We supply surveying contractors with field equipment, and they ask for one aircraft that maps ground, power lines and quarries on its own.
We need a folding industrial quadcopter with a lidar payload, ready to fly out of the case.

1. Volume is 4,000 a year. It is a premium product: cost matters, but after reliability.
2. It is rated for a 2.7 kg payload. Take-off mass with that payload stays under 10 kg.
3. With our lidar payload fitted it hovers for 0.58 hours.
4. The lidar payload is built round a scanner that we already buy: 91 x 61 x 65 mm, 498 g, with a field of 70 x 77 degrees. Nothing on the aircraft may stand in that field. Leave at least 75 mm between payload and ground.
5. The payload comes off by hand, and other payloads must fit in its place. They expect 17 V at up to 4 A. Rotor vibration must not spoil the scan.
6. Open, without propellers, it stays within 900 mm wide, 750 mm long and 550 mm high. For transport, whatever sticks out folds or comes off without tools.
7. Crews change batteries in the field by hand, and the electronics stay on meanwhile.
8. It works outdoors from -20 to 50 °C and is sealed to IP45.
9. It stands 3 g vertically, in pull-ups and hard landings, at full mass.
10. It detects obstacles in all six directions. It takes its heading from satellites, since crews work beside steel structures.
11. The maker is a plastics moulder with its own small metal shop. Slides in its moulds run only square to the mould's sides, never at a skew.

---

**What hovering costs**

The brief pulls two ways: long hover wants large propellers, and the open size limits them. I put the front motors at x = ±367, y = -290 and the rear ones at ±317, 287. Front and rear motors on one side are then 579 mm apart. Their shafts lean 3° about the arms, which sets the propellers another 5 mm apart, so 533 mm propellers pass with about 50 mm between their tips. I estimate 910 W in hover at 7.91 kg, of which 5 V x 3.6 A + 17 V x 1.5 A = 44 W goes to electronics and lidar. Two packs of 274 Wh give 548 / 910 = 0.60 h. Ideal hover power rises as the propeller shrinks, so a 457 mm propeller needs about 866 x 533 / 457 + 44 = 1,054 W. That is 0.52 h, which fails.

Each rotor lifts 7.91 x 9.81 / 4 = 19 N in hover, at about 3,300 rpm. At 5,000 rpm it would lift 19 x (5,000 / 3,300)² = 44 N, and I size the structure for that. Shaft torque in hover is at most 216 W / 346 rad/s = 0.62 N m. The motor, a bought 6009 stator and magnet ring driving the propeller directly, is rated for 0.8 N m and peaks at 1.3.

The rotors hang under the arms. Above them they would sweep the arm tips, and the satellite antennas would have to move to a roof less than 280 mm corner to corner. On the rear tips they stand about 665 mm apart, which is a far better base for a heading. The front tips carry the radio antennas.

**Folding without a loose arm**

A pin with a spring catch is the quick answer, but 0.1 mm of play across a 28 mm joint becomes 1.1 mm at a rotor 300 mm out. So the pin only guides the fold. A knuckle on the tube butts against a fork in the body, and a nylon sleeve, in effect a union nut with an M30 x 1.5 thread, draws the faces together. The front arm's moment there is 44 N x 0.30 m = 13.2 N m. If the joint tips about its edge, the sleeve pulls 13.2 / 0.014 = 940 N, little for some 6 mm of fully engaged thread. An O-ring drags on the knuckle so that the sleeve cannot shake loose.

The front hinges are canted 17°, so those arms rise as they swing back and come to lie against the packs. The rear arms fold after them. The tubes are carbon, 25 x 23 mm. Where one leaves its knuckle it sees 44 x 275 / 435 mm³ = 28 MPa.

Forks are investment-cast A356 and knuckles die-cast A380, both machined only where they mate. The harness runs through the middle of the joint, beside the pin: a supply pair, a CAN pair and one coax, held by silicone grommets at both ends of the arm.

**A body that the mould can open**

Carbon plates on spacers would be stiff, but they leave every side to be sealed. I mould the centre frame in PA6-GF30 as a tray, open downward, and the belly cover closes it. Eight tapered bosses sit in the belly's posts and ribs tie them to the walls, so the two twist as one box. The price is that the aircraft must not fly without its belly.

No slide can draw along the skewed arms, so each arm's socket is open below and gets a floor welded on by ultrasound. The fork's 26 mm high tang is then screwed from above and below: 44 N x 0.33 m / 26 mm = 560 N, shared by two M3 screws on top. On a 3.5 mm wall that is 27 MPa. A 2.8 mm web joins the front sockets.

Nose, deck and lid are PC-ABS mouldings. Most of their joints have 1.5 mm closed-cell foam squeezed to 1 mm behind a lip, and vents have water-repellent mesh. Twelve cameras and six infrared rangers look out of these walls and the belly, two cameras and a ranger each way.

One large pack would black out the electronics at each change, so there are two, side by side behind the nose. Switches on the power board let either one feed the electronics. A sprung bar crosses both and opens with a quarter turn.

The legs are 22 x 20 mm carbon struts splayed 25°, each held by a bayonet collar. A 3 g landing at 9 kg puts 132 N on each leg, and 132 x 108 / 331 mm³ = 43 MPa in the strut. An aluminium tie inside the frame resists the spreading.

**Hanging the lidar**

The lidar sits under the nose, 5° nose up, in a die-cast case with 87 mm of air below it. Seen from its window the skids lie some 60° from straight down, well outside half the field, which is 38.5° at most.

It hangs from four silicone bells on a 112 mm square. I estimate 23 Hz on them. Hover shakes at 3,300 / 60 = 55 Hz, so about 1 / ((55 / 23)² - 1) = 21 % gets through. The bells are buttoned into their frame and clamped on their posts, so they work in both directions.

For a quick change I prefer a bayonet ring to thumbscrews, since one quarter turn also closes the spring contacts. A wave spring draws the plug home with 80 N, and 2.7 kg at 3 g pulls 79 N, so a payload whose weight hangs off the coupling's axis can still tip slightly against the spring. A stronger spring must be found, with enough force in hand to stop that. A leaf latch keeps the ring shut. The lidar's own antenna stands on a plug-in mast fixed to the damped side, so it rides with the scanner, and its head clears the roof.

**Order of assembly and service**

In the motor, no press force may pass through the bearing balls. The lower 688 bearing goes onto the bare shaft by its inner ring, then into the base by its outer ring. The upper one follows, pressed on both rings. The bell comes last, against an anvil on the shaft's top end, and the drive board then covers that end.

The body builds upward: frame, centre wall and bulkhead, boards, deck. Then come arms, nose, lid, belly, legs, damped mount with lidar, propellers and packs. Sensor leads are cut short to keep them from each other's sockets; the two roof ports, whose leads would still reach others, have plugs that fit no other socket. Propellers, legs, packs and lidar all come off without opening the body.

**Check against the brief**

- Payload 2.7 kg: not shown yet, even in hover and with its weight under the coupling. With the rest in balance, 2.7 kg at 133 mm ahead of the rotors' middle, less 2.38 kg of cells 44 mm behind it, moves the balance 28 mm forward. Each front rotor then lifts 24 N at up to 0.78 N m, against 0.8 rated. That is too close for an estimate, so torque and winding heat must be measured at 50 °C; if either is too high, the motor needs a larger stator.
- Take-off mass: met, 6.3 + 2.7 = 9.0 kg by estimate, against 10.
- Hover 0.58 h: to be tested. On nominal capacity the estimate reaches it with only 4 % left for landing, and cold packs are to be tested too. The flight board starts landing by itself at a reserve that tests must set; if that is more than 4 %, the hover time is missed and the packs need larger cells, with room made for them.
- Scanner: legs clear of the field, met; the view through the case's own window is to be tested. Ground clearance: met, 87 mm against 75.
- Payload change by hand: met, though the lidar's antenna lead has to be unscrewed as well. 17 V supply: met; a steady 4 A is missed, since fuse and contacts are rated for just that. Loaded to the usual 75 %, the fuse must be at least 4 / 0.75 = 5.3 A, with contacts to match, and tested. Four-pin M8 plugs are commonly rated for no more than 4 A, so room for a larger one has to be worked out in the belly. Vibration: to be tested. The lidar's chassis is 4 mm thick. At 2 mm, bare with the scanner on it, it would ring near 59 Hz, close to the rotors' 55, and at 3 mm near 59 x 1.5^1.5 = 108, on the two blades' 110. At 4 mm it comes to 59 x 2^1.5 = 167 Hz, or about 160 with its own added weight, where the dampers let only 2 % through. The blades reach that near 4,800 rpm, close to full thrust and far from a scan. The 0.5 mm slip washer on the coupling's wave spring is steel, since PET may creep and slacken the spring.
- Open size: met, about 800 x 650 x 484 mm against 900 x 750 x 550. Folding and removal without tools: met for arms, legs, mast and lidar, but missed for the damped mount, which stays screwed on in front of the nose. Its four screws must become captive thumbscrews in metal inserts, locked against vibration. Wider bosses for the inserts, a grip for the fingers and the lock itself have yet to be worked out.
- Battery change with power on: met by the switches, but not yet by the lock. The bar frees both packs at once, and only friction then holds the live one, so each pack must get a catch of its own.
- IP45 and -20 to 50 °C: to be tested, the meshed vents first. The motors' 16 mm vents would miss IP45 if they were open, since a 1 mm wire must stay out. So each has a steel mesh with 0.5 mm openings, and the bell turns 0.5 mm below its skirt. Water still gets in, so windings and bearings are sealed, and silicone sealant fills the bushes round the stator's leads, which open toward the drive board. The mesh leaves about 69 % of the vents' area, and the motors need a cooling test with it.
- 3 g vertically: to be tested. The strut's 43 MPa in a 3 g landing is far below the several hundred that such tubes bear, but the nylon leg socket and its screws are still to be calculated. A full 3 g pull-up would take 66 N a rotor, with 42 MPa in the tube and 40 MPa at the fork's screw holes, but the rotors give only 44 N each, or 2 g at 9 kg. Hand tightening will not hold the whole hinge face shut at peak thrust, so tongue and thread share the load; how much each takes must be worked out. Endwise, the bar's 18 N holds the packs to only about 0.7 g; beyond that it lifts up to 1.5 mm and meets its screw's head. The model that follows still lacks the coupling's stronger spring and four changes asked for in this list: the payload's larger fuse and contacts, the packs' catches, the damped mount's thumbscrews and the new core board. All of them must be made before release.
- Obstacle detection: missed as yet. Sensors cover all six directions, but the vision processor is not chosen and the core board still lacks the cameras' deserialisers. Both must go onto a new core board, its heat worked out afresh. Satellite heading: to be tested.
- Mould slides: met. The skewed arm sockets draw downward, and the harness holes through their end walls are drilled after moulding. Volume: 4,000 a year suits moulds and dies. Cost: not costed. Reliability, which comes first: not shown; hinges, locks and motors need endurance tests.

design.py (build123d, millimetres) builds the pieces and their assembly, and ends with product, the parts list, where each made piece names the folder of its shop programs. Its other words: bodies: what moves as one, the first standing still; joins: how the copies of a body hold; joints: a tree, each at 0 in the pose drawn; stops: copies that meet at the end of a range; couples: gears, screws, belts and cables; springs: their two ends; order: each copy with the way it comes from, and how far; show: about six seconds of the product at work; limbs: a latch, tab or flap that bends as part of its piece; yearly: how many are made in a year; spec: the ratings, loads, sizes and flows of such a product; drives: what moves each axis; tools: tool points with their payload; balances: it walks, flies, swims or balances; harnesses: wires and cables with their ends, holds and runs, cut to length. Part 1 of 4:

FILE: design.py
"""Folding industrial quadcopter with a lidar under its nose.

Body pieces share the airframe's origin: on the centre line, between the legs, at the height of the arm tubes.
The nose points to -y and the aircraft's left is +x. Arm pieces have x along the tube, outward.
"""
import math
from collections import namedtuple

from build123d import *


SIDES = (1, -1)
X, Y, Z = Vector(1, 0, 0), Vector(0, 1, 0), Vector(0, 0, 1)


def pairs(*points):
    """Each point and its twin across the centre line."""
    return [(side * p[0], *p[1:]) for p in points for side in SIDES]


def whole(*half):
    """A closed outline from its half on +x."""
    return [*half, *((-p[0], *p[1:]) for p in reversed(half))]


def polar(radius, angle):
    return radius * math.cos(math.radians(angle)), radius * math.sin(math.radians(angle))


# Mouldings and screws
WALL, FRAME_WALL = 2.0, 2.2
DRAFT, LEAST_DRAFT = 1.0, 0.6
PILOT, CLEAR, BOSS_D, WELL_D = 2.3, 3.4, 6.0, 6.6  # for 2.9 and M3 screws
SMALL_PILOT, SMALL_CLEAR, SMALL_BOSS_D = 1.7, 2.5, 4.6  # for 2.2 screws
BOARD_T = 1.6
GASKET_W, GASKET_T, GASKET_GAP, LIP, MESH_T = 1.6, 1.5, 1.0, 0.8, 0.2  # foam, squeezed by a third behind a lip
RIM_W = LIP + GASKET_W + 0.2  # a wall's width where it carries a gasket

# Centre frame and belly
ARM_HEIGHT = 274
RIM_Z, FRAME_TOP, BELLY_Z = -13, 17, -30
CEILING = FRAME_TOP - FRAME_WALL
NOSE_Y, BAY_Y, TAIL_Y = -136, -66, 122
FACE_HALF, BODY_HALF, WAIST_HALF, CHEEK_Y = 34, 63, 57, -100
HULL = whole((FACE_HALF, NOSE_Y, 8), (BODY_HALF, CHEEK_Y, 8), (BODY_HALF, BAY_Y + 4, 14), (WAIST_HALF, -42, 14), (WAIST_HALF, 96, 14), (36, TAIL_Y, 14))
HULL_FLARE = 0.5
BELLY_LEVELS = [(RIM_Z, -HULL_FLARE), (-19, 0), (-27, 4.5), (BELLY_Z, 9)]  # height, inset
STUB, STUB_R, STUB_LENGTH, STUB_STRAIGHT, STUB_FLARE, STUB_SEAM = 33, 6, 44, 20, 17, 28.2
STUB_SOCKET, STUB_WALL_END, STUB_WAY = 27.3, 31, 13  # the fork's socket, the far side of its end wall, the harness's hole
STUB_PEGS, STUB_PEG_D = [(-23, 15.4 * side) for side in SIDES], 2  # place a stub's floor for its weld
WELD_TONGUES, WELD_GROOVE, WELD_DEPTH = [(-14, 14.8 * side) for side in SIDES], (25, 1.2), 1.5
WELD_MELT, WELD_TRAP = 0.2, 0.4  # a shear joint: the tongues are this much wider than their grooves, and the melt gathers over them
BELLY_SCREWS = pairs((25, -122), (44, -54), (42, 64), (20, 106))
BELLY_SPIGOT, BELLY_SPIGOT_LEAD, BELLY_SEAT = 1.5, 10, RIM_Z - 4  # the bosses' tapered ends sit in the belly and take the shear off its screws
BRACE_HEADINGS = [(-45,), (-45, 45), (-45, 45), (45, 135)]  # of the ribs at each pair of bosses
BRACE_LENGTH, FRAME_BRACE_T, BELLY_BRACE_T = 30, 1.5, 1.2
SPAR_Y, SPAR_T, SPAR_HALF = -123, 2.8, 40  # a web between the front stubs carries the arms' moment straight across the nose
SPRUE_PAD = (30, 0)  # faces a pack
CABLE_WAY = (0, -96, 66, 34)  # x, y, width, length
BRACKET_SCREWS, BRACKET_Y = pairs((16, 4.5)), NOSE_Y - 1
LEG_SCREWS, LEG_PAD_X, LEG_PILOT = pairs((20, -7), (20, 10)), 58, 9.6
TIE_SCREWS, TIE_Z, TIE_BAR = pairs((45, -20), (45, 20)), RIM_Z + 1, 12
FEET, FOOT_Z = pairs((20, -84)), -38.5
POWER_BOARD, POWER_BOARD_AT = (76, 100), (0, 4, 8)
POWER_BOARD_HOLES, FEED_PINS = pairs((34, -46), (34, 46)), [(x + pin, 33.6) for x in (19.5, -19.5) for pin in (-3.6, 3.6)]
RADIO_AT, RTK_AT, MODULE, MODULE_HOLES = (0, -63, 10), (0, 84, 10), (46, 24), pairs((19.5, 0))
BELLY_VENTS, BELLY_INLET, BELLY_PORT, PAYLOAD_PORT = pairs((22, 40)), (0, -34), (32, -32), (0, -58)
CHIN_VENT, CHIN_VENT_Z, ACCESSORY_HOLES = (0, -130), -18.5, pairs((43, -12), (43, 14), (43, 44), (38, 88))

# Nose, deck and battery bay
DECK_Z, EAVES_Z, ROOF_Z, DECK_END = 113, 134, 139, 112
NOSE = whole((FACE_HALF, NOSE_Y, 8), (BODY_HALF - 0.4, CHEEK_Y, 8), (BODY_HALF + 0.4, 2 * BAY_Y - CHEEK_Y, 8))
DECK = whole((BODY_HALF, BAY_Y - 20, 9), (BODY_HALF, DECK_END, 9))
ROOF_LEVELS = [(EAVES_Z, 0), (137, 1.5), (ROOF_Z, 6)]
ROOF_ROOM = [(EAVES_Z - 0.5, RIM_W - 0.1), (135.6, 3), (ROOF_Z - WALL, 6.5)]
NOSE_ROOF_ROOM = [(EAVES_Z - 0.5, RIM_W), (135, 3.4), (ROOF_Z - RIM_W, 6.6)]
NOSE_SCREWS, NOSE_POST_Y = pairs((46, 48), (46, 84)), -90
FRONT_EYES, FRONT_EYE_Y = pairs((50.5, 116)), -131
PILOT_EYE, PILOT_EYE_Y, PILOT_EYE_D = (-7, 112), -146, 22
FRONT_RANGER, FRONT_RANGER_Y = (18, 116), -141
VENT, VENT_Z, VENT_T, VENT_SLOT_X, STUD_X = (32, 70), 55, 1.4, 11, 39.5
EYE_Z, SIDE_EYE_Y, REAR_EYE_X = 125, 57, 46
TOP_EYES, TOP_RANGER, TOP_BEACON, BUTTON_AT = pairs((30, -48)), (0, -48), (0, 14), (0, 88)
BOTTOM_EYES, BOTTOM_RANGER, BOTTOM_BEACON = pairs((25, 76)), (0, 101), (0, 74)
TOP_PORTS = pairs((30, 82))
FLAP_STUD, FLAP_STUD_D = (-15, 0), 2.5  # the flap's tether
NOSE_STUD, BEZEL_H, SIDE_BAND, LID_PANEL = (-94, 109), 0.8, (2 * SIDE_EYE_Y + 15, 15), (70, 40, 6, (0, -17))
RANGER_EYES, RANGER_EYE_D = pairs((5.5, 0)), 9
EYE_FLAT, PILOT_EYE_FLAT = 5, 11  # a flat under each camera sets its roll
EYE_D, EYE_NECK, EYE_LENGTH, RANGER, RANGER_LENGTH, BEACON_D, BUTTON_D, PORT = 10, 2.4, 10, (21, 10), 8, 12, 10, (18, 10)
LID_SCREWS = pairs((51, -34), (51, 34), (51, 86))
FLIGHT_BOARD, FLIGHT_BOARD_AT = (56, 92), (0, 22, 119)
FLIGHT_BOARD_HOLES = pairs((24, -42), (24, 42))
INERTIAL_AT, INERTIAL_BOARD, CARRIER_T, CARRIER_PAD = (42, 17), (22, 24), 4, 5  # 19 g on four foam cubes ring at 25 Hz, under the rotors' 55
CORE_BOARD, CORE_BOARD_AT = (84, 62), (0, -98, 66)
CORE_BOARD_HOLES = pairs((38, -27), (38, 27))
CHIP, CHIP_H, SINK, SINK_H, FAN, FAN_H = 17, 1.5, 30, 10, 30, 7
SPINE_T, SPINE_END = 9, 104
SPINE_SCREWS_Y, BULKHEAD_SCREWS, BULKHEAD_TIES_Z = (-40, 30, 96), pairs((40, BAY_Y - 4.5)), (32, 98)
BULKHEAD_HALF, BULKHEAD_DEPTH = BODY_HALF - WALL - GASKET_GAP, 9

# Batteries and their lock; a pack's origin is on the lock's axis
PACK_Z, PACK_HALF, PACK_FRONT, PACK_END, PACK_IN, PACK_OUT = 65, 45.5, BAY_Y + 0.2, 108.3, 5, 73.5
PACK = [(PACK_IN, PACK_FRONT, 4), (56, PACK_FRONT, 6), (PACK_OUT, -28, 12), (PACK_OUT, PACK_END, 5), (PACK_IN, PACK_END, 4)]
PACK_WALL, PACK_TONGUE, PACK_BEVEL, RUNNERS_X, RUNNER_W = 1.6, 1.2, 7, (14, 48), 2.4
CELLS, CELLS_AT, CRADLE_Z = (57, 120, 78), (37.5, 42, 0), 31
CELL_FOAM, CELL_FOAM_X = (52, 114, 5), 36  # over and under the stack: takes its tolerance and 6 mm of swelling
GRIP_START, GRIP_FLOOR, GRIP_LEDGE, GRIP_DEPTH = 58, 88, 99, 4.5  # fingers draw the pack by this ledge
CONTACT, CONTACT_X, CONTACT_PINS = (26, 10), 28, (-8, 8)
SOCKET_WAY, SOCKET_GASKET, SOCKET_GASKET_T = (26.6, 10.6), (33, 17), 2
PACK_BOARD, PACK_BOARD_AT, PACK_VOLTS = (52, 76), (36, -27, 0), 52.8
CELL_PADS, POLE_PADS, HEATER_PADS = [(-17, -31), (0, -32)], [(-17, 22), (0, -17)], (11, -33)
LOCK_PLATE, LOCK_SCREW_Z, LOCK_BLOCKS, LOCK_BLOCK_TOP = (SPINE_T, 62, 4), 21.5, 32, 9.6
LOCK_BAR, LOCK_BAR_Z, LOCK_BAR_T, LOCK_HUB_D, LOCK_SHOULDER, LOCK_LIFT = (46, 7), 10, 5.5, 9.4, 16, 1.5
LOCK_FOOT_X, LOCK_FOOT_Z, LOCK_SOLE, LOCK_CAM_D, DETENT, DETENT_FLANK = 19.5, 4.6, 3, 50, 1.2, 1.4
LOCK_SPRING, LOCK_SPRING_D, LOCK_SPRING_WIRE, LOCK_SPRING_FREE = 11, 5.3, 0.8, 15.5  # 18 N as fitted
LOCK_LUG, LOCK_LUG_TOP = ((SPINE_T - LOCK_BAR[1]) / 2, 11), 13
LOCK_LUGS = [(-side * (SPINE_T - LOCK_LUG[0]) / 2, side * (LOCK_BAR[1] + LOCK_LUG[1]) / 2) for side in SIDES]

# Arms
Arm = namedtuple("Arm", "name y heading seam reach side cant fold lean spin phase")
ARMS = [  # the tube's line crosses the centre line at y; side: where the hinge pin stands; spin: 1 anticlockwise from above
    Arm("front left", -78, -30, 94, 424, 1, 17, 126, -3, -1, 62),
    Arm("front right", -78, 210, 94, 424, -1, 17, 126, 3, 1, 28),
    Arm("rear left", 73, 34, 90, 382, -1, 0, 114, 3, 1, -18),
    Arm("rear right", 73, 146, 90, 382, 1, 0, 114, -3, -1, 54),
]
TUBE_D, TUBE_BORE, TUBE_START, TIP_GROMMET_X = 25, 23, 34, -12
PEG_X, PEG_D = -28, 4  # keeps the motor mount from turning on its tube
KEY_D, KEY_LENGTH, KEY_AT, KEY_NOTCH = 2, 6, (-TUBE_BORE / 2, 0), 3  # a dowel in the knuckle clocks the tube, and so the rotor's lean
KEY_SEAT, KEY_SEAT_IN_NYLON = 1.98, 2.1  # pressed into the knuckle; set in epoxy in the ferrule, which a press fit would crack
TANG, TANG_LENGTH, FORK, FORK_LENGTH, FORK_BORE, FORK_ROOM = (25, -2 * RIM_Z), 26, 31.6, 19, 17, 22
TANG_SCREWS, TANG_TAP = [(-7, 6.5), (-7, -6.5), (-18, 0)], 6
SLOT_END, SLOT_FLOOR, NOSE_STOCK = 3, 3, 0.6
PIN_AT, PIN_D, PIN_LENGTH, EAR_R, SLOT = (12, 17.5), 5, 30, 4.8, 14
EYE_BORE, FRICTION_RING_W = 6, 12  # a tolerance ring in the knuckle's eye keeps the arm where it is folded
BUTT_X, KNUCKLE_D, KNUCKLE_BORE, KNUCKLE_END, TONGUE_IN = 30, 28, 12, 55, 6.5
LOCK_THREAD, LOCK_PITCH, THREAD_END = 30, 1.5, 21.5
SLEEVE_START, SLEEVE_END, SLEEVE_D, SLEEVE_RIBS, SLEEVE_TRAVEL = 22, 60, 41, 16, 12

# Motor mounts; the origin is where the motor's axis crosses the tube's
CLAMP_START, CLAMP_HALF, CLAMP_GAP, CLAMP_TOP = -37, 15.2, 0.4, 12
CLAMP_SCREWS = [(x, side * 16.2) for x in (-23, -7) for side in SIDES]
SEAM = [(-60, 0), (13, 0), (18, -3), (25, -18), (60, -18)]
SKIRT_Z, DISC_Z, TOWER_TOP, TOWER_FACE, TOWER_X, SPIGOT_H = -31, -22, 30, 30.5, 19, 4
LAMP, LAMP_Z, LAMP_BOARD, LAMP_PADS = (14, 33), 2, (10, 26), pairs((1.8, 10.4))
MOUNT_VENT, MOUNT_VENT_Z = (13, 2.2), -20.2
BLADE_COVER_H, DISH_D, DISH_H, DOME_H, DOME_TOP_D = 62, 51, 6, 37, 45
PATCH_Z = 10  # room for the coax plug under the satellite antenna

# Motors
MOTOR_D, BELL_TOP, BELL_Z, BELL_GROOVES = 68, -31.5, -50, (-44.4, -46.2, -48)
BASE_D, BASE_TOP, BASE_FLOOR, BASE_WELL, HUB_D, HUB_END = 63, -25, -28, 50, 20, -46
MOTOR_SCREWS = [polar(28, a) for a in (62, 104, -104, -62)]
STATOR_D, STATOR_H, STATOR_Z, SLOTS, MAGNETS, AIR_GAP, YOKE_D = 60, 9, -43.5, 24, 28, 0.3, 65.4
SHAFT_D, BEARING_D, BEARING_W, BEARINGS_Z = 8, 16, 5, (HUB_END, -37)
SHIM_Z, SHIM_T = BEARINGS_Z[1] + BEARING_W, 0.5
DRIVE_D, DRIVE_HOLE, PAD_T, DRIVE_SCREWS = 48, 2.2, 0.5, [polar(20.5, a) for a in (45, -50, 180)]
PHASE_HOLES, SUPPLY_PINS = [(-15, y) for y in (-11.8, 0, 11.8)], [(19.5, -2.5 * side) for side in SIDES]
LINK_CAP_PINS = [(9.4, side * y) for side in SIDES for y in (3, 8)]  # the two capacitors of the drive's supply
LEAD_WAY_D, BUSH_D, BUSH_H = 3, 5, 2.5  # the stator's leads rise through base and board, and are soldered on top; sealant, not drawn, fills the bushes round them
BELL_VENTS, BELL_MESH_D = [polar(21, 60 * k) for k in range(6)], 19

# Propellers
PROP_D, PROP_PITCH, PIVOT_X, PIVOT_D, BLADE_FOLD = 533, 254, 17, 8, 125
ADAPTER_Z, ROOT_T, ROOT_D, HUB_W, HUB_PLATE_T, WASHER_T = -56.5, 5.3, 18, 14, 2, 1
BLADE_Z = ADAPTER_Z - WASHER_T - ROOT_T / 2
# The hub is a clevis: each screw clamps the plate, a steel sleeve and the adapter solid, and the blade turns on the sleeve.
PIVOT_LENGTH, PIVOT_SUNK, PIVOT_BORE = 9, 1, 4.2
HUB_GAP = PIVOT_LENGTH - PIVOT_SUNK
HUB_PLATE_Z = ADAPTER_Z - HUB_GAP - HUB_PLATE_T
BLADE_SPRING = HUB_GAP - ROOT_T - 2 * WASHER_T
ADAPTER_SCREWS = [(0, 11.5), (0, -11.5)]
BLADE_ROWS = [  # radius, chord ahead of and behind the blade's line, thickness, share of the full pitch angle
    (21, 6.5, 6.5, 3.9, 0), (30, 8, 9, 4.2, 0.05), (44, 11, 19, 4.2, 0.36), (60, 15, 32, 4.2, 0.68), (78, 18, 38, 4.2, 0.9), (100, 18, 37, 4, 1),
    (130, 17, 32, 3.6, 1), (165, 15, 26, 3.1, 1), (200, 12, 21, 2.5, 1), (230, 8, 18, 2, 1), (252, 3, 16, 1.6, 1), (PROP_D / 2 - 0.5, -7, 15, 1.2, 1)]

# Legs; the origin is on the strut's axis, at the socket's shoulder
LEG_AT, LEG_SPLAY, STRUT_D, SKID_D, SKID_LENGTH, SKID_END_D = (79, 0, -16), 25, 22, 18, 322, 27
LEG_LENGTH = (ARM_HEIGHT + LEG_AT[2] - SKID_END_D / 2) / math.cos(math.radians(LEG_SPLAY))
ELBOW_D, ELBOW_R, ELBOW_RISE, STRUT_TOP, LEG_SPIGOT, FERRULE_H, LEG_FLANGE_T = 32, 17, 7, 10, 14, 4, 4
Bayonet = namedtuple("Bayonet", "spigot lug outside neck depth lead crest")  # radii, depth from mouth to shoulder, degrees of lead-in, the detent
LEDGE_T, LUG_ANGLE, LEAD_IN = 3, 20, 0.6
RUBBER_T, SQUEEZED, COLLAR_GAP, COLLAR_LIFT = 3, 2.5, 0.8, 0.4  # the washer, 40 Shore A, keeps the lugs behind their detents
LEG_BAYONET = Bayonet(13, 15.2, 17.6, STRUT_D / 2, LEG_SPIGOT + FERRULE_H + SQUEEZED - COLLAR_GAP, 28, 0.3)
FERRULE_PIN_Z, TEE_KEY = 4, 3  # a dowel and a key set the skid along the line of flight

# Payload mount and mast
COUPLING_Y, DAMPER_X, DAMPER_SPAN = -135, 56, 112
DAMPERS = pairs((DAMPER_X, -DAMPER_SPAN / 2), (DAMPER_X, DAMPER_SPAN / 2))  # from the coupling's axis
PLATE_T, RAIL_T, RAIL_Z, EAR_Z, FLOAT_Z, POST_D, DAMPER_NECK = 2, 3, -42, -54, -61.5, 6, 14
DAMPER_WALL, DAMPER_BORE, DAMPER_CROWN, CROWN_CLAMPED, POST_COLLAR_D, POST_COLLAR_T = 2.2, 11, 3, 2.5, 8, 1
CRANK_X, CRANK_ANGLE, CRANK_R, FRAME_BAR = 31, 50, 2, 18
TRUSS_X, TRUSS_T, TRUSS_TIP, TRUSS_FOOT = 23, 4, -200, 2.5
TRUSS_SCREWS = pairs((14, COUPLING_Y - DAMPER_SPAN / 2))
MATING_Z, PLUG_H, POGO_D = -70, 7, 16
SLIP_T, WAVE_FITTED = 0.5, 1.1  # a wave spring draws the plug home with 80 N; the ring turns on a slip washer
COUPLING_BAYONET = Bayonet(20, 22.5, 25, 17, 8 + SLIP_T + WAVE_FITTED, 10, 0)
LATCH_T, LATCH_X, LATCH_W, LATCH_BEND, LATCH_TONGUE, LATCH_CATCH = 0.5, -29.5, 6, 2, 5, 1.5
LATCH_SCREWS = [(LATCH_X, 26), (LATCH_X, 32)]
COUPLING_SCREWS, COUPLING_DOWELS = pairs((12.5, 0)), [(0, 12), (0, -13.5)]
MAST_AT, MAST_D, MAST_SOCKET_D, MAST_SOCKET_H, MAST_SEAT, MAST_TOP = (97, -95), 12, 22, 22, 4, 185
MAST_SCREWS = [(DAMPER_X, -108), (DAMPER_X, -96)]
COAX_PLUG_D, MAST_LIFT = 6, 90

# Lidar; the origin is on its roof, under the coupling
LIDAR_Z, LIDAR_PITCH, LIDAR_HALF, LIDAR_FRONT, LIDAR_REAR, LIDAR_SEAM, LIDAR_WALL = -80, 5, 51, -106, 97, -8, 2
LIDAR_CHIN, LIDAR_KNEE, WINDOW_SLOPE, WINDOW_RUN, LIDAR_FLOOR = -87, -48, 19, 58, -97
SCAN_WINDOW, LENS_Y, LENS_D = (84, 38), -71, 32
LIDAR_SCREWS, LIDAR_TAP, CHASSIS_Z, CHASSIS_T = pairs((44, -58), (44, 62)), 10, -18, 4  # rings near 160 Hz, clear of the rotors' 55 and the blades' 110
LIDAR_RIBS, LIDAR_JACK, LIDAR_PORT = [-88 + 9 * k for k in range(11)], (40, -14), (-2, 42)
BREATHER_AT, BREATHER_HOLE, MEMBRANE_D = (-33, -62), 3, 10  # a membrane behind the hole evens out the sealed case's pressure
Unit = namedtuple("Unit", "y size screws")
SCANNER = Unit(-19, (91, 61, 65), pairs((30, -20), (30, 20)))
MAP_CAMERA = Unit(LENS_Y, (46, 40, 30), pairs((17, 0)))
INERTIAL = Unit(28, (38, 24, 20), pairs((13, 0)))
LOGGER = Unit(65, (70, 40, 22), pairs((26, 0)))


def lane(name):
    """The two nets of a serial pair."""
    return [f"{name}_A", f"{name}_B"]


# Pin-outs that boards and harnesses share
LEFT_LINK = ["+5V", "GND", *(net for k in (9, 7, 3, 4) for net in lane(f"EYE{k}")), "CANH", "CANL"]
RIGHT_LINK = ["+5V", "GND", *(net for k in (6, 5, 8, 10) for net in lane(f"EYE{k}")), "BUTTON"]
BELLY_LINK = ["CANH", "CANL", *lane("EYE11"), *lane("EYE12"), "BUTTON"]
PAYLOAD_LINK, BELLY_PORT_LINK = (["+17V", "GND", *lane("PAYLOAD")], ["+5V_PORT", "GND", *lane("PAYLOAD")])
SERVICE_LINK, TOP_PORT_LINK = ["VBUS", "GND", *lane("USB")], ["+5V_PORT", "GND", "PORT_TX", "PORT_RX"]
INERTIAL_LINK = ["+3V3", "GND", "SCK", "MOSI", "MISO", "CS1", "CS2"]
BALANCE_LEAD = [*(f"TAP{cell}" for cell in range(13)), "NTC", "GND"]


# ---------------------------------------------------------------- sketches and features

def level(z):
    """Sketch plane in x and y, facing up."""
    return Plane.XY.offset(z)


def across(y):
    """Sketch plane in x and z, facing the nose."""
    return Plane.XZ.offset(-y)


def along(x):
    """Sketch plane in y and z, facing +x."""
    return Plane.YZ.offset(x)


def slope(length, angle=DRAFT):
    return length * math.tan(math.radians(angle))


def anticlockwise(points):
    area = sum(a[0] * b[1] - b[0] * a[1] for a, b in zip(points, [*points[1:], points[0]]))
    return list(points) if area > 0 else list(points)[::-1]


def outline(points, on=Plane.XY, r=0):
    """A polygon with round corners; a point's third number is its own radius."""
    points = anticlockwise(points)
    corners = []
    for before, here, after in zip([points[-1], *points], points, [*points[1:], points[0]]):
        at, radius = Vector(here[:2]), here[2] if len(here) > 2 else r
        back, on_to = (Vector(before[:2]) - at).normalized(), (Vector(after[:2]) - at).normalized()
        half = math.radians(back.get_angle(on_to)) / 2
        run = radius / math.tan(half)
        corners.append([at + back * run, at + (back + on_to).normalized() * (radius / math.sin(half) - radius), at + on_to * run] if radius else [at])
    edges = []
    for corner, following in zip(corners, [*corners[1:], corners[0]]):
        if len(corner) > 1:
            edges.append(Edge.make_three_point_arc(*corner))
        if (following[0] - corner[-1]).length > 1e-6:
            edges.append(Edge.make_line(corner[-1], following[0]))
    return on.location * Face(Wire(edges))


def corners_of(width, height, at=(0, 0)):
    return [(at[0] + u * width / 2, at[1] + v * height / 2) for u, v in ((-1, -1), (1, -1), (1, 1), (-1, 1))]


def oblong(width, height, r=0, at=(0, 0), on=Plane.XY):
    return outline(corners_of(width, height, at), on, r)


def stadium(width, height, at=(0, 0), on=Plane.XY):
    return oblong(width, height, min(width, height) / 2, at, on)


def disc(d, at=(0, 0), on=Plane.XY):
    return on.location * Pos(*at) * Face(Wire.make_circle(d / 2))


def sector(inner, outer, start, end, on=Plane.XY):
    near, far = ([polar(r, a) for a in (start, (start + end) / 2, end)] for r in (inner, outer))
    edges = [Edge.make_line(near[0], far[0]), Edge.make_three_point_arc(*far), Edge.make_line(far[2], near[2]), Edge.make_three_point_arc(*near[::-1])]
    return on.location * Face(Wire(edges))


def inset(points, by):
    """The polygon with every side moved inward; its corner radii follow."""
    points, moved = anticlockwise(points), []
    for before, here, after in zip([points[-1], *points], points, [*points[1:], points[0]]):
        first, second = (Z.cross((Vector(b[:2]) - Vector(a[:2])).normalized()) for a, b in ((before, here), (here, after)))
        at = Vector(here[:2]) + (first + second) * (by / (1 + first.dot(second)))
        radius = max(here[2] - math.copysign(1, first.cross(second).Z) * by, 1) if len(here) > 2 else 0
        moved.append((at.X, at.Y, radius))
    return moved


def pad(sketches, depth, draft=0, mode=Mode.ADD):
    """Extrudes sketches along their normal, or against it if the depth is negative; draft narrows them."""
    sketches = [sketches] if isinstance(sketches, Face) else list(sketches)
    return extrude([s if depth > 0 else -s for s in sketches], amount=abs(depth), taper=draft, mode=mode)


def pocket(sketches, depth, draft=0):
    return pad(sketches, depth, draft, Mode.SUBTRACT)


def blend(*sketches, mode=Mode.ADD):
    return loft(list(sketches), ruled=True, mode=mode)


def tiers(plan, levels, mode=Mode.ADD):
    """A body through one plan at several (height, inset) levels."""
    return blend(*(outline(inset(plan, by), level(z)) for z, by in levels), mode=mode)


def posts(points, on, d, depth, draft=0, mode=Mode.ADD):
    """Round posts that have the diameter d on the plane; draft widens them from there."""
    way, far = on.z_dir * math.copysign(1, depth), d / 2 + slope(abs(depth), draft)
    seats = [Plane(on.from_local_coords(tuple(p[:2])), x_dir=on.x_dir, z_dir=way) for p in points]
    add([Solid.make_cone(d / 2, far, abs(depth), s) if draft else Solid.make_cylinder(d / 2, abs(depth), s) for s in seats], mode=mode)


def holes(points, on, d, depth, draft=0):
    """Round holes that have the diameter d on the plane; draft narrows them from there."""
    posts(points, on, d, depth, -draft, Mode.SUBTRACT)


def tapped(points, on, d, depth, pitch=0.5):
    """Blind threads, with the tap drill three pitches deeper."""
    holes(points, on, d - pitch, depth + math.copysign(3 * pitch, depth))
    holes(points, on, d, depth)


def spared(points, on, d, depth, draft=DRAFT):
    """Bosses, left standing in a room that is being hollowed."""
    posts(points, on, d, depth, draft, Mode.SUBTRACT)


def turned(profile, axis=Axis.Z, mode=Mode.ADD):
    """Revolves a profile of (radius, place along the axis) points."""
    plane = Plane.XZ if axis == Axis.Z else Plane((0, 0, 0), x_dir=-Y, z_dir=Z)
    return revolve(outline(profile, plane), axis, mode=mode)


def ring(bore, outside, start, end, mode=Mode.ADD):
    return turned([(bore / 2, start), (outside / 2, start), (outside / 2, end), (bore / 2, end)], mode=mode)


def trim(at, toward):
    """Cuts away what lies beyond a plane."""
    pocket(oblong(900, 900, on=Plane(at, z_dir=toward)), 450)


CENTRE = [(0, 0)]

# ---------------------------------------------------------------- places

AIRFRAME = Pos(0, 0, ARM_HEIGHT)
LEG = Pos(LEG_AT) * Rot(0, -LEG_SPLAY, 0)
CHEEK_WAY = (Vector(NOSE[1][:2]) - Vector(NOSE[0][:2])).normalized()
CHEEK_MID = Vector(FACE_HALF, NOSE_Y, VENT_Z) + CHEEK_WAY * 26
CHEEKS = [Plane((s * CHEEK_MID.X, CHEEK_MID.Y, VENT_Z), x_dir=(s * CHEEK_WAY.X, CHEEK_WAY.Y, 0), z_dir=(s * CHEEK_WAY.Y, -CHEEK_WAY.X, 0)).offset(-1) for s in SIDES]
SCAN_FACE = Plane(Pos(0, LIDAR_KNEE, LIDAR_CHIN) * Rot(-WINDOW_SLOPE, 0, 0) * Pos(0, WINDOW_RUN / 2, 0))


def root_of(arm):
    """At the end of the frame's stub."""
    return Pos(0, arm.y, 0) * Rot(0, 0, arm.heading) * Pos(arm.seam, 0, 0)


def fork_of(arm):
    return AIRFRAME * root_of(arm) * Rot(90 - 90 * arm.side, 0, 0)


def hinge_of(arm):
    return fork_of(arm) * Rot(arm.side * arm.cant, 0, 0)


def tip_of(arm):
    return AIRFRAME * root_of(arm) * Pos(arm.reach - arm.seam, 0, 0) * Rot(arm.lean, 0, 0)


def rotor_of(arm):
    return tip_of(arm) * Rot(0, 0, arm.phase)


def station(arm, x, lean=0):
    """A sketch plane across a stub; it may lean about the frame's rim, for draft."""
    return Plane(root_of(arm) * Pos(x, 0, RIM_Z) * Rot(0, -lean, 0) * Pos(0, 0, -RIM_Z) * Plane.YZ.location)


def spots(points, on, frame=AIRFRAME, flip=False):
    """A place at each point of a plane, with z along the plane's normal or, flipped, against it."""
    return [frame * on.location * Pos(*p[:2]) * Rot(180 * flip, 0, 0) for p in points]


def shifted(points, at):
    return [(p[0] + at[0], p[1] + at[1]) for p in points]


SPINE_SCREWS = [*((0, y) for y in SPINE_SCREWS_Y), *BULKHEAD_SCREWS]
POWER_SCREWS = shifted(POWER_BOARD_HOLES, POWER_BOARD_AT)
MODULE_SCREWS = shifted(MODULE_HOLES, RADIO_AT) + shifted(MODULE_HOLES, RTK_AT)
FLIGHT_SCREWS = shifted(FLIGHT_BOARD_HOLES, FLIGHT_BOARD_AT)
CORE_SCREWS = shifted(CORE_BOARD_HOLES, CORE_BOARD_AT[::2])
CONTACTS = pairs((CONTACT_X, PACK_Z))
CONTACT_SCREWS = [(x, z + side * 10) for x, z in CONTACTS for side in SIDES]
LOCK_SCREWS = [(0, side * LOCK_SCREW_Z) for side in SIDES]
BODY_PORTS = [*(Pos(*at, ROOF_Z) * Rot(0, 0, turn) for at, turn in zip(TOP_PORTS, (0, 180))), Pos(*BELLY_PORT, BELLY_Z) * Rot(180, 0, 90)]
DATA_PORT = Pos(*LIDAR_PORT, LIDAR_FLOOR) * Rot(180, 0, 0)


# ---------------------------------------------------------------- body

def pack_guides(z, height):
    """Ribs that guide the packs' runners; they flare at the mouth, where a bar shuts the lane between them."""
    inner, outer = (x + RUNNER_W / 2 + 0.3 for x in RUNNERS_X)
    rib, start, mouth = 1.8, -59, 107.8
    ribs = [[(inner, start), (inner + rib, start), (inner + rib, 88), (inner + 8.8, mouth - rib), (outer - 6, mouth - rib), (outer - 6, mouth), (inner + 7.5, mouth), (inner, 88.4)],
            [(outer, start), (outer + rib, start), (outer + rib, 72), (outer + 3 + rib, 84), (outer + 3, 84.4), (outer, 72.4)]]
    pad([outline([(side * x, y) for x, y in points], level(z), 0.6) for points in ribs for side in SIDES], height, DRAFT)


def sensor_windows(on, eyes, ranger):
    """Through a wall whose middle is the plane."""
    holes(eyes, on.offset(2.5), EYE_D + 0.1, -5)
    holes(shifted(RANGER_EYES, ranger), on.offset(2.5), RANGER_EYE_D + 0.1, -5)


def camera_keys(on, eyes, height):
    """Ribs on a level wall, against which the cameras' flats lie."""
    pad([stadium(7, 1.4, (x, y - EYE_FLAT - 0.8), on) for x, y in eyes], height)


def port_opening(place):
    """A port's window and the hole for its flap's tether; z points out of the wall."""
    outside = Plane(place).offset(0.5)
    pocket(oblong(*PORT, 3, on=outside), -3)
    holes([FLAP_STUD], outside, FLAP_STUD_D, -3)


def stub_width(x):
    return STUB + STUB_FLARE * max(-x - STUB_STRAIGHT, 0) / (STUB_LENGTH - STUB_STRAIGHT)


def stub_sole(arm, x, lean=0):
    """A stub's section below the frame's rim."""
    half = stub_width(x) / 2
    return outline(whole((half - 1.8, -STUB / 2, 1.5), (half - 0.1, RIM_Z - 1.8, 1.5), (half, RIM_Z, 0)), station(arm, x, lean))


def make_stub_floor():
    # It closes a stub, so that the fork bears on a box. No slide draws along the arms, so it is welded on by ultrasound
    with BuildPart() as floor:
        blend(*(root_of(ARMS[0]).inverse() * stub_sole(ARMS[0], x, lean) for x, lean in ((0, -DRAFT), (-STUB_STRAIGHT, 0), (0.6 - STUB_SEAM, DRAFT))))
        posts(STUB_PEGS, level(RIM_Z), STUB_PEG_D - 0.1, 2, -DRAFT)
        pad([stadium(WELD_GROOVE[0], WELD_GROOVE[1] + WELD_MELT, at, level(RIM_Z)) for at in WELD_TONGUES], WELD_DEPTH, DRAFT)
        holes(TANG_SCREWS, level(RIM_Z), CLEAR, -4)
    return floor.part


def boss_braces(z, thickness):
    """Ribs that tie the belly screws' bosses to the walls, so that frame and belly twist as one closed box."""
    return [oblong(BRACE_LENGTH, thickness, 0, (side * BRACE_LENGTH / 2, 0), Plane(Pos(side * x, y, z) * Rot(0, 0, side * angle)))
            for (x, y), angles in zip(BELLY_SCREWS[::2], BRACE_HEADINGS) for angle in angles for side in SIDES]


def centre_frame_moulding():
    def on_stubs(points):
        return [tuple((root_of(arm) * Pos(*p)).position) for arm in ARMS for p in points]

    def arch(width, top, r, foot=RIM_Z):
        return whole((width / 2, foot, 0), (width / 2 - slope(top - foot, LEAST_DRAFT), top, r))

    with BuildPart() as frame:
        tiers(HULL, [(RIM_Z, -HULL_FLARE), (FRAME_TOP, 0)])
        for arm in ARMS:
            blend(outline(arch(STUB, STUB / 2, STUB_R), station(arm, 0, LEAST_DRAFT)), outline(arch(STUB, STUB / 2, STUB_R), station(arm, -STUB_STRAIGHT)),
                  outline(arch(STUB + STUB_FLARE, STUB / 2, STUB_R), station(arm, -STUB_LENGTH)))
        pad(oblong(44, 12, 3, (0, BRACKET_SCREWS[0][1]), across(BRACKET_Y)), -2)
        pad(oblong(44, 16, 5, (0, 5), across(TAIL_Y + 1)), 2)  # type plate
        for side in SIDES:
            pad(oblong(52, 27, 3, (0, 1.5), along(side * LEG_PAD_X)), -side * 2)
        with BuildPart(mode=Mode.SUBTRACT):
            tiers(HULL, [(RIM_Z - 1, RIM_W - 0.1 - HULL_FLARE), (CEILING, FRAME_WALL + 0.1)])
            for arm in ARMS:
                blend(*(outline(arch(stub_width(x) - 7, TANG[1] / 2 - 0.2, 0.8, RIM_Z - 1), station(arm, x, LEAST_DRAFT)) for x in (-STUB_WALL_END, -STUB_LENGTH)))
            spared(BELLY_SCREWS, level(RIM_Z), BOSS_D, 30, LEAST_DRAFT)
            spared(POWER_SCREWS, level(POWER_BOARD_AT[2]), SMALL_BOSS_D, 10)
            spared(MODULE_SCREWS, level(RADIO_AT[2]), SMALL_BOSS_D, 10)
            screw_ribs = [oblong(20, 5.6, 2, (x + math.copysign(7, x), y), level(TIE_Z)) for x, y in TIE_SCREWS]
            screw_ribs += [oblong(5.4, 12, 2, (x, NOSE_Y + 1.5), level(z - 5)) for x, z in BRACKET_SCREWS]
            pocket(screw_ribs, 30, -LEAST_DRAFT)
            cross_ribs = [oblong(2 * WAIST_HALF, 1.4, 0, (0, y), level(CEILING - 4)) for y, _ in LEG_SCREWS[:2]]
            pocket(cross_ribs, 5, -DRAFT)
            spar = whole((SPAR_HALF + 10, -SPAR_T / 2), (SPAR_HALF + 10, 0), (SPAR_HALF, SPAR_T / 2))  # it thins where it runs into the stubs' walls
            pocket(outline(shifted(spar, (0, SPAR_Y)), level(TIE_Z)), 30, -LEAST_DRAFT)
            pocket(boss_braces(TIE_Z, FRAME_BRACE_T), 30, -LEAST_DRAFT)
        for arm in ARMS:
            blend(*(outline(arch(TANG[0] + 1, TANG[1] / 2, 0.8, RIM_Z - 1), station(arm, x, -LEAST_DRAFT)) for x in (1, -STUB_SOCKET)), mode=Mode.SUBTRACT)
        pocket(oblong(*CABLE_WAY[2:], 8, CABLE_WAY[:2], level(CEILING - 0.1)), 3)
        pack_guides(FRAME_TOP - 0.5, 2.5)
        posts([SPRUE_PAD], level(FRAME_TOP + 2), 7, -2.5, DRAFT)
        posts(BELLY_SCREWS, level(RIM_Z), BOSS_D, -BELLY_SPIGOT, -BELLY_SPIGOT_LEAD)
        holes(BELLY_SCREWS, level(RIM_Z - BELLY_SPIGOT), PILOT, 20 + BELLY_SPIGOT, LEAST_DRAFT)
        holes(TIE_SCREWS, level(TIE_Z), PILOT, 20, LEAST_DRAFT)
        holes(POWER_SCREWS, level(POWER_BOARD_AT[2]), SMALL_PILOT, 6.5)
        holes(MODULE_SCREWS, level(RADIO_AT[2]), SMALL_PILOT, 5.6)
        holes(SPINE_SCREWS, level(FRAME_TOP), CLEAR, -3)
        holes(BRACKET_SCREWS, across(BRACKET_Y), PILOT, -7.5)
        for side in SIDES:
            holes(LEG_SCREWS, along(side * LEG_PAD_X), PILOT, -side * LEG_PILOT)
        holes(on_stubs(TANG_SCREWS[:2]), level(FRAME_TOP), CLEAR, -5)
        holes(on_stubs(STUB_PEGS), level(RIM_Z), STUB_PEG_D, 2.5)
        pocket([root_of(arm) * stadium(*WELD_GROOVE, at, level(RIM_Z)) for arm in ARMS for at in WELD_TONGUES], WELD_DEPTH + WELD_TRAP, DRAFT)
    return frame.part


def make_centre_frame():
    with BuildPart() as frame:
        add(centre_frame_moulding())
        for arm in ARMS:
            holes(CENTRE, station(arm, 1 - STUB_SOCKET), STUB_WAY, -6)
    return frame.part


def belly_seam(by):
    """The rim of the hull and its four stubs, moved inward."""
    stub = [(x, side * stub_width(x) / 2) for side in SIDES for x in (-STUB_LENGTH, -STUB_SEAM)[::side]]
    stubs = [root_of(arm) * outline([corner[:2] for corner in inset(stub, by)]) for arm in ARMS]
    return (outline(inset(HULL, by - HULL_FLARE)) + stubs).face()


def open_gasket(points, on, end, toward):
    """A gasket that follows an outline behind its lip, as far as a plane."""
    with BuildPart() as gasket:
        pad(outline(inset(points, LIP + 0.1), on), GASKET_T)
        pocket(outline(inset(points, LIP + 0.1 + GASKET_W), on), GASKET_T)
        trim(end, toward)
    return gasket.part


def make_belly_gasket():
    with BuildPart() as gasket:
        pad(belly_seam(LIP + 0.1), GASKET_T)
        pocket(belly_seam(LIP + 0.1 + GASKET_W), GASKET_T)
    return gasket.part


def make_lid_gasket():
    return open_gasket(DECK, Plane.XY, (0, BAY_Y + 0.5, 0), -Y)


def make_nose_gasket():
    return open_gasket(NOSE, Plane.XY, (0, BAY_Y - BULKHEAD_DEPTH, 0), Y)


NOSE_ARCH = whole((BODY_HALF, DECK_Z - 10), *((BODY_HALF - by, z) for z, by in ROOF_LEVELS))


def make_arch_gasket():
    return open_gasket(NOSE_ARCH, Plane.XY, (0, DECK_Z + 0.1, 0), -Y)


def make_socket_gasket():
    with BuildPart() as gasket:
        pad(oblong(*SOCKET_GASKET, 5), SOCKET_GASKET_T)
        pocket(oblong(*SOCKET_WAY, 2), SOCKET_GASKET_T)
    return gasket.part


def make_belly_cover():
    floor, outside = BELLY_Z + WALL, level(BELLY_Z)
    with BuildPart() as cover:
        tiers(HULL, BELLY_LEVELS)
        for arm in ARMS:
            blend(stub_sole(arm, -STUB_SEAM, -DRAFT), stub_sole(arm, -STUB_LENGTH))
        with BuildPart(mode=Mode.SUBTRACT):
            tiers(HULL, [(RIM_Z + 1, RIM_W + LIP + 0.1 - HULL_FLARE), (-20.5, 3.2), (-25.6, 6), (floor, 9.6)])
            pocket(oblong(52, 11, 2, shifted([CHIN_VENT], (0, -1.5))[0], level(CHIN_VENT_Z)), -11, -DRAFT)
            spared(BELLY_SCREWS, level(RIM_Z), WELL_D + 3, -17)
            pocket(boss_braces(RIM_Z - 1, BELLY_BRACE_T), -17, -LEAST_DRAFT)
            pocket([oblong(28, 20, 6, at, level(floor - 1)) for at in BELLY_VENTS], 6, 15)
        pocket(Pos(0, 0, RIM_Z) * (belly_seam(LIP) - belly_seam(LIP + GASKET_W + 0.3)).face(), -GASKET_GAP)
        posts(FEET, level(FOOT_Z), BOSS_D + 1, BELLY_Z - FOOT_Z + 1, DRAFT)
        holes(FEET, level(FOOT_Z), PILOT, 9)
        holes(BELLY_SCREWS, level(BELLY_SEAT), WELL_D, -16, -DRAFT)
        holes(BELLY_SCREWS, level(RIM_Z), BOSS_D + 0.1, -BELLY_SPIGOT, BELLY_SPIGOT_LEAD)
        holes(BELLY_SCREWS, level(BELLY_SEAT), CLEAR, 3)
        pocket(oblong(48, 9, 1.5, shifted([CHIN_VENT], (0, -2.5))[0], level(CHIN_VENT_Z - WALL)), -11, -DRAFT)  # air slot under the nose
        pocket(stadium(44, 1.8, CHIN_VENT, level(CHIN_VENT_Z)), -3)
        holes(ACCESSORY_HOLES, outside, 2.6, 1)
        pocket([oblong(24, 16, 4, at, outside) for at in BELLY_VENTS], 5, 15)  # air outlets
        pocket([stadium(16, 1.8, (x, y + k * 4), level(BELLY_Z + 4)) for x, y in BELLY_VENTS for k in (-1, 0, 1)], 4)
        pocket([stadium(2, 16, (k * 4.5, BELLY_INLET[1]), outside) for k in range(-3, 4)], 3)  # air inlet
        pad([stadium(2.4, 52, at, level(BELLY_Z + 0.5)) for at in pairs((6, 4))], -2.5, DRAFT)  # accessory track
        pad([oblong(12, 2, 0, (0, y), level(BELLY_Z + 0.5)) for y in (-19, 27)], -2, DRAFT)
        posts(BOTTOM_EYES, level(BELLY_Z - BEZEL_H), 16, 1, 45)
        sensor_windows(level(floor - WALL / 2), BOTTOM_EYES, BOTTOM_RANGER)
        camera_keys(level(floor - 0.5), BOTTOM_EYES, 3.4)
        holes([BOTTOM_BEACON], outside, BEACON_D + 0.1, 3)
        holes([PAYLOAD_PORT], outside, 8.2, 3)
        port_opening(BODY_PORTS[2])
    return cover.part


def make_centre_wall():
    height, middle = DECK_Z - FRAME_TOP, (BAY_Y + SPINE_END) / 2
    edge_screws = [(y, z, 5.6, 18) for y in SPINE_SCREWS_Y for z in (FRAME_TOP, DECK_Z)]
    edge_screws += [(BAY_Y, z, 18, 5.6) for z in BULKHEAD_TIES_Z] + [(SPINE_END, PACK_Z + z, 16, 5.6) for _, z in LOCK_SCREWS + CENTRE]
    ribs = [(y, PACK_Z, 1.6, height) for y in SPINE_SCREWS_Y[:2]] + [(middle, PACK_Z, SPINE_END - BAY_Y, 1.6)]
    with BuildPart() as wall:
        for side in SIDES:
            pad(oblong(SPINE_END - BAY_Y, height, 0.5, (middle, PACK_Z), along(0)), side * SPINE_T / 2, LEAST_DRAFT)
        for side in SIDES:
            with BuildPart(mode=Mode.SUBTRACT):
                pad(oblong(SPINE_END - BAY_Y - 5, height - 5, 2, (middle, PACK_Z), along(side * WALL / 2)), side * 4, -DRAFT)
                for group in (edge_screws, ribs):
                    pocket([oblong(w, h, 0.6, (y, z), along(side * 0.5)) for y, z, w, h in group], side * 5, DRAFT)
        for z, way in ((FRAME_TOP, 1), (DECK_Z, -1)):
            holes(SPINE_SCREWS[:3], level(z), PILOT, way * 8)
        holes([(0, z) for z in BULKHEAD_TIES_Z], across(BAY_Y), PILOT, -8)
        holes(shifted(LOCK_SCREWS, (0, PACK_Z)), across(SPINE_END), SMALL_PILOT, 6)
        holes([(0, PACK_Z)], across(SPINE_END), CLEAR, 3)
        pocket([stadium(4, 1.4, (0, FRAME_TOP + 5 + 3 * k), across(SPINE_END)) for k in range(3)], 1)  # drain slots
    return wall.part

def make_bulkhead():
    height, face = DECK_Z - FRAME_TOP, across(BAY_Y)
    with BuildPart() as bulkhead:
        pad(oblong(2 * BULKHEAD_HALF, height, 1, (0, PACK_Z), face), BULKHEAD_DEPTH, LEAST_DRAFT)
        with BuildPart(mode=Mode.SUBTRACT):
            pad(oblong(2 * (BULKHEAD_HALF - WALL), height - 2 * WALL, 1, (0, PACK_Z), face.offset(FRAME_WALL)), BULKHEAD_DEPTH, -LEAST_DRAFT)
            pocket([oblong(5.8, 18, 1, (x, z), face) for x, _ in BULKHEAD_SCREWS for z in (FRAME_TOP, DECK_Z)], 12, LEAST_DRAFT)
        posts(NOSE_SCREWS, across(NOSE_POST_Y), WELL_D + 3, NOSE_POST_Y - BAY_Y + 1, LEAST_DRAFT)
        holes(NOSE_SCREWS, across(NOSE_POST_Y + FRAME_WALL), WELL_D, -25, -LEAST_DRAFT)
        holes(NOSE_SCREWS, across(NOSE_POST_Y), CLEAR, -3)
        posts(CORE_SCREWS, across(CORE_BOARD_AT[1]), SMALL_BOSS_D, CORE_BOARD_AT[1] - BAY_Y + 1, LEAST_DRAFT)
        holes(CORE_SCREWS, across(CORE_BOARD_AT[1]), SMALL_PILOT, -7)
        posts(CONTACT_SCREWS, face.offset(7), SMALL_BOSS_D, -6, DRAFT)
        holes(CONTACT_SCREWS, face.offset(7), SMALL_PILOT, -5.6)
        pocket([oblong(*SOCKET_WAY, 2, at, face) for at in CONTACTS], 3)
        pocket([oblong(SOCKET_GASKET[0] + 0.3, SOCKET_GASKET[1] + 0.3, 5, at, face) for at in CONTACTS], GASKET_GAP, DRAFT)
        holes([(0, z) for z in BULKHEAD_TIES_Z], face, CLEAR, 3)
        for z, way in ((FRAME_TOP, 1), (DECK_Z, -1)):
            holes(BULKHEAD_SCREWS, level(z), PILOT, way * 8)
    return bulkhead.part


def make_nose_shell():
    roof_way = (0, -slope(1, LEAST_DRAFT), 1)
    with BuildPart() as nose:
        tiers(NOSE, [(FRAME_TOP, 0), *ROOF_LEVELS])
        trim((0, BAY_Y + 1, ROOF_Z), roof_way)
        posts(FRONT_EYES, across(FRONT_EYE_Y), 15.6, -30, 7)
        posts([PILOT_EYE], across(PILOT_EYE_Y), 28, -11, 6)
        pad(stadium(13, 25, FRONT_RANGER, across(FRONT_RANGER_Y)), -6, -10)
        posts(pairs((STUD_X, VENT_Z)), across(NOSE_Y + 0.5), 3.6, -13, 12)
        for side in SIDES:
            posts([NOSE_STUD], along(side * (BODY_HALF + 1)), 4.5, -side * 2, 15)
        with BuildPart(mode=Mode.SUBTRACT):
            tiers(NOSE, [(FRAME_TOP - 1, WALL), (DECK_Z, WALL), (DECK_Z + 1, RIM_W), *NOSE_ROOF_ROOM])
            trim((0, BAY_Y + 1, ROOF_Z - RIM_W), roof_way)
            with BuildPart(mode=Mode.SUBTRACT):  # the lower gasket's seat
                pad(outline(NOSE, level(FRAME_TOP)), 2.5)
                pocket(outline(inset(NOSE, RIM_W), level(FRAME_TOP)), 2.5)
                trim((0, BAY_Y - BULKHEAD_DEPTH - 0.2, 0), Y)
            posts(FRONT_EYES, across(FRONT_EYE_Y + 3), 11.9, -28, 7)
            posts([PILOT_EYE], across(PILOT_EYE_Y + WALL), 24.4, -11, 6)
            spared(NOSE_SCREWS, across(NOSE_POST_Y), BOSS_D - 0.2, 36, LEAST_DRAFT)
            for eyes, y, flat in ((FRONT_EYES, FRONT_EYE_Y + 3, EYE_FLAT), ([PILOT_EYE], PILOT_EYE_Y + WALL, PILOT_EYE_FLAT)):
                pocket([oblong(14, 3, 0, (x, z - flat - 1.6), across(y)) for x, z in eyes], -2.9)
        trim((0, BAY_Y, 0), Y)
        pocket(outline(inset(NOSE, LIP), level(FRAME_TOP)), GASKET_GAP)
        with BuildPart(mode=Mode.SUBTRACT):
            pad(outline(inset(NOSE_ARCH, LIP), across(BAY_Y)), GASKET_GAP)
            trim((0, 0, DECK_Z), -Z)
        holes(FRONT_EYES, across(FRONT_EYE_Y), EYE_D + 0.1, -4)
        holes([PILOT_EYE], across(PILOT_EYE_Y), PILOT_EYE_D + 0.1, -3)
        holes(shifted([at[::-1] for at in RANGER_EYES], FRONT_RANGER), across(FRONT_RANGER_Y), RANGER_EYE_D + 0.1, -3)
        pocket(stadium(RANGER[1] + 1.4, RANGER[0] + 1.4, FRONT_RANGER, across(FRONT_RANGER_Y + EYE_NECK)), -6, -8)
        holes(NOSE_SCREWS, across(NOSE_POST_Y), PILOT, 16, LEAST_DRAFT)
        for cheek in CHEEKS:  # seats of the vent covers
            extrude(vent_outline(0.2, cheek), amount=2, dir=-Y, mode=Mode.SUBTRACT)
        pocket([oblong(8, 50, 2, at, across(-120)) for at in pairs((54, VENT_Z))], -20, -DRAFT)
    return nose.part


def vent_outline(play=0.0, on=Plane.XY):
    return (oblong(VENT[0] + 2 * play + 6 * play, VENT[1] + 2 * play, 3, (3 * play, 0), on) - disc(19 - 2 * play, (1 - VENT[0] / 2, 0), on)).face()


def make_vent_cover():
    with BuildPart() as cover:
        pad(vent_outline(), VENT_T)
        pocket(stadium(1.8, 44, (VENT_SLOT_X, 0)), VENT_T)
    return cover.part


def make_sensor_deck():
    floor = DECK_Z + WALL
    with BuildPart() as deck:
        tiers(DECK, [(DECK_Z, 2.5), (DECK_Z + 3, 0.2), (EAVES_Z, 0)])
        for side in SIDES:
            pad(stadium(*SIDE_BAND, (0, EYE_Z), along(side * (BODY_HALF + BEZEL_H))), -side * 1.2, -30)
        posts(pairs((REAR_EYE_X, EYE_Z)), across(DECK_END + BEZEL_H), 13, 1.2, 45)
        with BuildPart(mode=Mode.SUBTRACT):
            tiers(DECK, [(floor, 3.9), (floor + 1.8, RIM_W + 0.2), (EAVES_Z + 1, RIM_W)])
            rests = level(EYE_Z - EYE_FLAT - 0.1)  # two ribs under each camera's flat
            pocket([oblong(8, 1.2, 0.4, (x, y + k * 2), rests) for x, y in pairs((BODY_HALF - 4, SIDE_EYE_Y), (BODY_HALF - 4, -SIDE_EYE_Y)) for k in SIDES], -6, -DRAFT)
            pocket([oblong(1.2, 8, 0.4, (x + k * 2, y), rests) for x, y in pairs((REAR_EYE_X, DECK_END - 4)) for k in SIDES], -6, -DRAFT)
            spared(LID_SCREWS, level(EAVES_Z), SMALL_BOSS_D, -20)
            spared(FLIGHT_SCREWS, level(FLIGHT_BOARD_AT[2]), SMALL_BOSS_D, -5)
        trim((0, BAY_Y, EAVES_Z), (0, -1, -slope(1, LEAST_DRAFT)))
        pocket((outline(inset(DECK, LIP), level(EAVES_Z)) - outline(inset(DECK, 5), level(EAVES_Z))).face(), -GASKET_GAP)
        pad(oblong(2 * BULKHEAD_HALF - 3, 14, 3, (0, BAY_Y - 2), level(floor)), -WALL)  # shelf over the bulkhead
        pack_guides(DECK_Z + 0.5, -2.5)
        posts([SPRUE_PAD], level(DECK_Z - 2), 7, 2.5, DRAFT)
        holes(SPINE_SCREWS, level(DECK_Z), CLEAR, WALL)
        holes(LID_SCREWS, level(EAVES_Z), SMALL_PILOT, -7)
        holes(FLIGHT_SCREWS, level(FLIGHT_BOARD_AT[2]), SMALL_PILOT, -5.3)
        for side in SIDES:
            sensor_windows(along(side * (BODY_HALF - 1)), pairs((SIDE_EYE_Y, EYE_Z)), (0, EYE_Z))
        sensor_windows(across(DECK_END - 1), pairs((REAR_EYE_X, EYE_Z)), (0, EYE_Z))
    return deck.part


def make_deck_lid():
    roof = level(ROOF_Z)
    with BuildPart() as lid:
        tiers(DECK, ROOF_LEVELS)
        pad(oblong(*LID_PANEL, level(ROOF_Z - 0.2)), 1.2, 45)
        with BuildPart(mode=Mode.SUBTRACT):
            tiers(DECK, ROOF_ROOM)
            spared(LID_SCREWS, level(EAVES_Z), 7.6, 4)
            pocket(oblong(2 * BODY_HALF, 4, 0, (0, BAY_Y), level(ROOF_Z - RIM_W)), 2)  # the arch gasket's seat
        trim((0, BAY_Y, EAVES_Z), (0, -1, slope(1)))
        holes(LID_SCREWS, level(EAVES_Z + BOARD_T), 4.8, 4, -DRAFT)
        holes(LID_SCREWS, level(EAVES_Z), SMALL_CLEAR, 2)
        sensor_windows(roof.offset(-WALL / 2), TOP_EYES, TOP_RANGER)
        camera_keys(roof.offset(0.5 - WALL), TOP_EYES, -3.4)
        holes([TOP_BEACON], roof, BEACON_D + 0.1, -3)
        holes([BUTTON_AT], roof, BUTTON_D + 0.1, -3)
        for port in BODY_PORTS[:2]:
            port_opening(port)
    return lid.part


def make_port_flap():
    """It peels open by a raised tab and stays on its tether."""
    stud = FLAP_STUD_D / 2
    with BuildPart() as flap:
        pad(oblong(PORT[0] + 3, PORT[1] + 3, 4), 1)
        pad(stadium(10, 4.5, (FLAP_STUD[0] + 2.7, 0)), 1)
        pad(oblong(7, 7, 2, (PORT[0] / 2 + 2.5, 0), level(1)), 1.2)
        pad(oblong(PORT[0] + 0.2, PORT[1] + 0.2, 3.1), -WALL)
        pad(oblong(PORT[0] + 0.8, PORT[1] + 0.8, 3.4, on=level(-WALL)), -1, 30)
        pocket(oblong(PORT[0] - 2.2, PORT[1] - 2.2, 2), -3)
        add(Pos(*FLAP_STUD) * turned([(0, 0), (stud + 0.1, 0), (stud + 0.1, -WALL), (stud + 0.7, -WALL), (stud - 0.4, -WALL - 2), (0, -WALL - 2)], mode=Mode.PRIVATE))
    return flap.part


def make_beacon_lens():
    with BuildPart() as lens:
        turned([(0, 4), (BEACON_D / 2, 4, 3.9), (BEACON_D / 2, -WALL), (9, -WALL), (9, -WALL - 1.2), (4.6, -WALL - 1.2), (4.4, 2.6, 2.6), (0, 2.6)])
        pad([oblong(LAMP_BOARD[0], 1.6, 0, (0, side * 6.4), level(-WALL - 1)) for side in SIDES], -1.4)
    return lens.part


def sink_section():
    """A comb of seven fins on a base."""
    fins, fin, base = 7, 1.2, 2.5
    pitch = (SINK - fin) / (fins - 1)
    points = [(SINK / 2, 0), (-SINK / 2, 0)]
    for k in range(fins):
        x = -SINK / 2 + k * pitch
        points += [(x, base)] * (k > 0) + [(x, SINK_H), (x + fin, SINK_H)] + [(x + fin, base)] * (k < fins - 1)
    return points


def make_heat_sink():
    with BuildPart() as sink:
        pad(outline(sink_section(), along(-SINK / 2)), SINK)
    return sink.part


def board(sketch, *drilled):
    """A bare board with its holes for screws and heavy wires."""
    with BuildPart() as laminate:
        pad(sketch, BOARD_T)
        for points, d in drilled:
            holes(points, Plane.XY, d, BOARD_T)
    return laminate.part


def make_power_board():
    return board(oblong(*POWER_BOARD, 2), (POWER_BOARD_HOLES, SMALL_CLEAR), (FEED_PINS, 2.7))


def make_flight_board():
    return board(oblong(*FLIGHT_BOARD, 2), (FLIGHT_BOARD_HOLES, SMALL_CLEAR))


def make_inertial_board():
    return board(oblong(*INERTIAL_BOARD, 2))


def make_inertial_carrier():
    return make_block(*INERTIAL_BOARD, CARRIER_T, 2)


def make_core_board():
    return board(oblong(*CORE_BOARD, 2), (CORE_BOARD_HOLES, SMALL_CLEAR))


def make_battery_board():
    return board(oblong(*PACK_BOARD, 2), (CELL_PADS + POLE_PADS, 3))


def make_drive_board():
    return board(disc(DRIVE_D), (DRIVE_SCREWS, DRIVE_HOLE), (PHASE_HOLES, 1.75), (SUPPLY_PINS, 1.8))


def make_lamp_board():
    return board(oblong(*LAMP_BOARD, 2))


def make_beacon_board():
    return board(oblong(*LAMP_BOARD, 2))


# ---------------------------------------------------------------- batteries

GAUGE_LAMPS = [(-22, 4 + 5.5 * k) for k in range(4)]
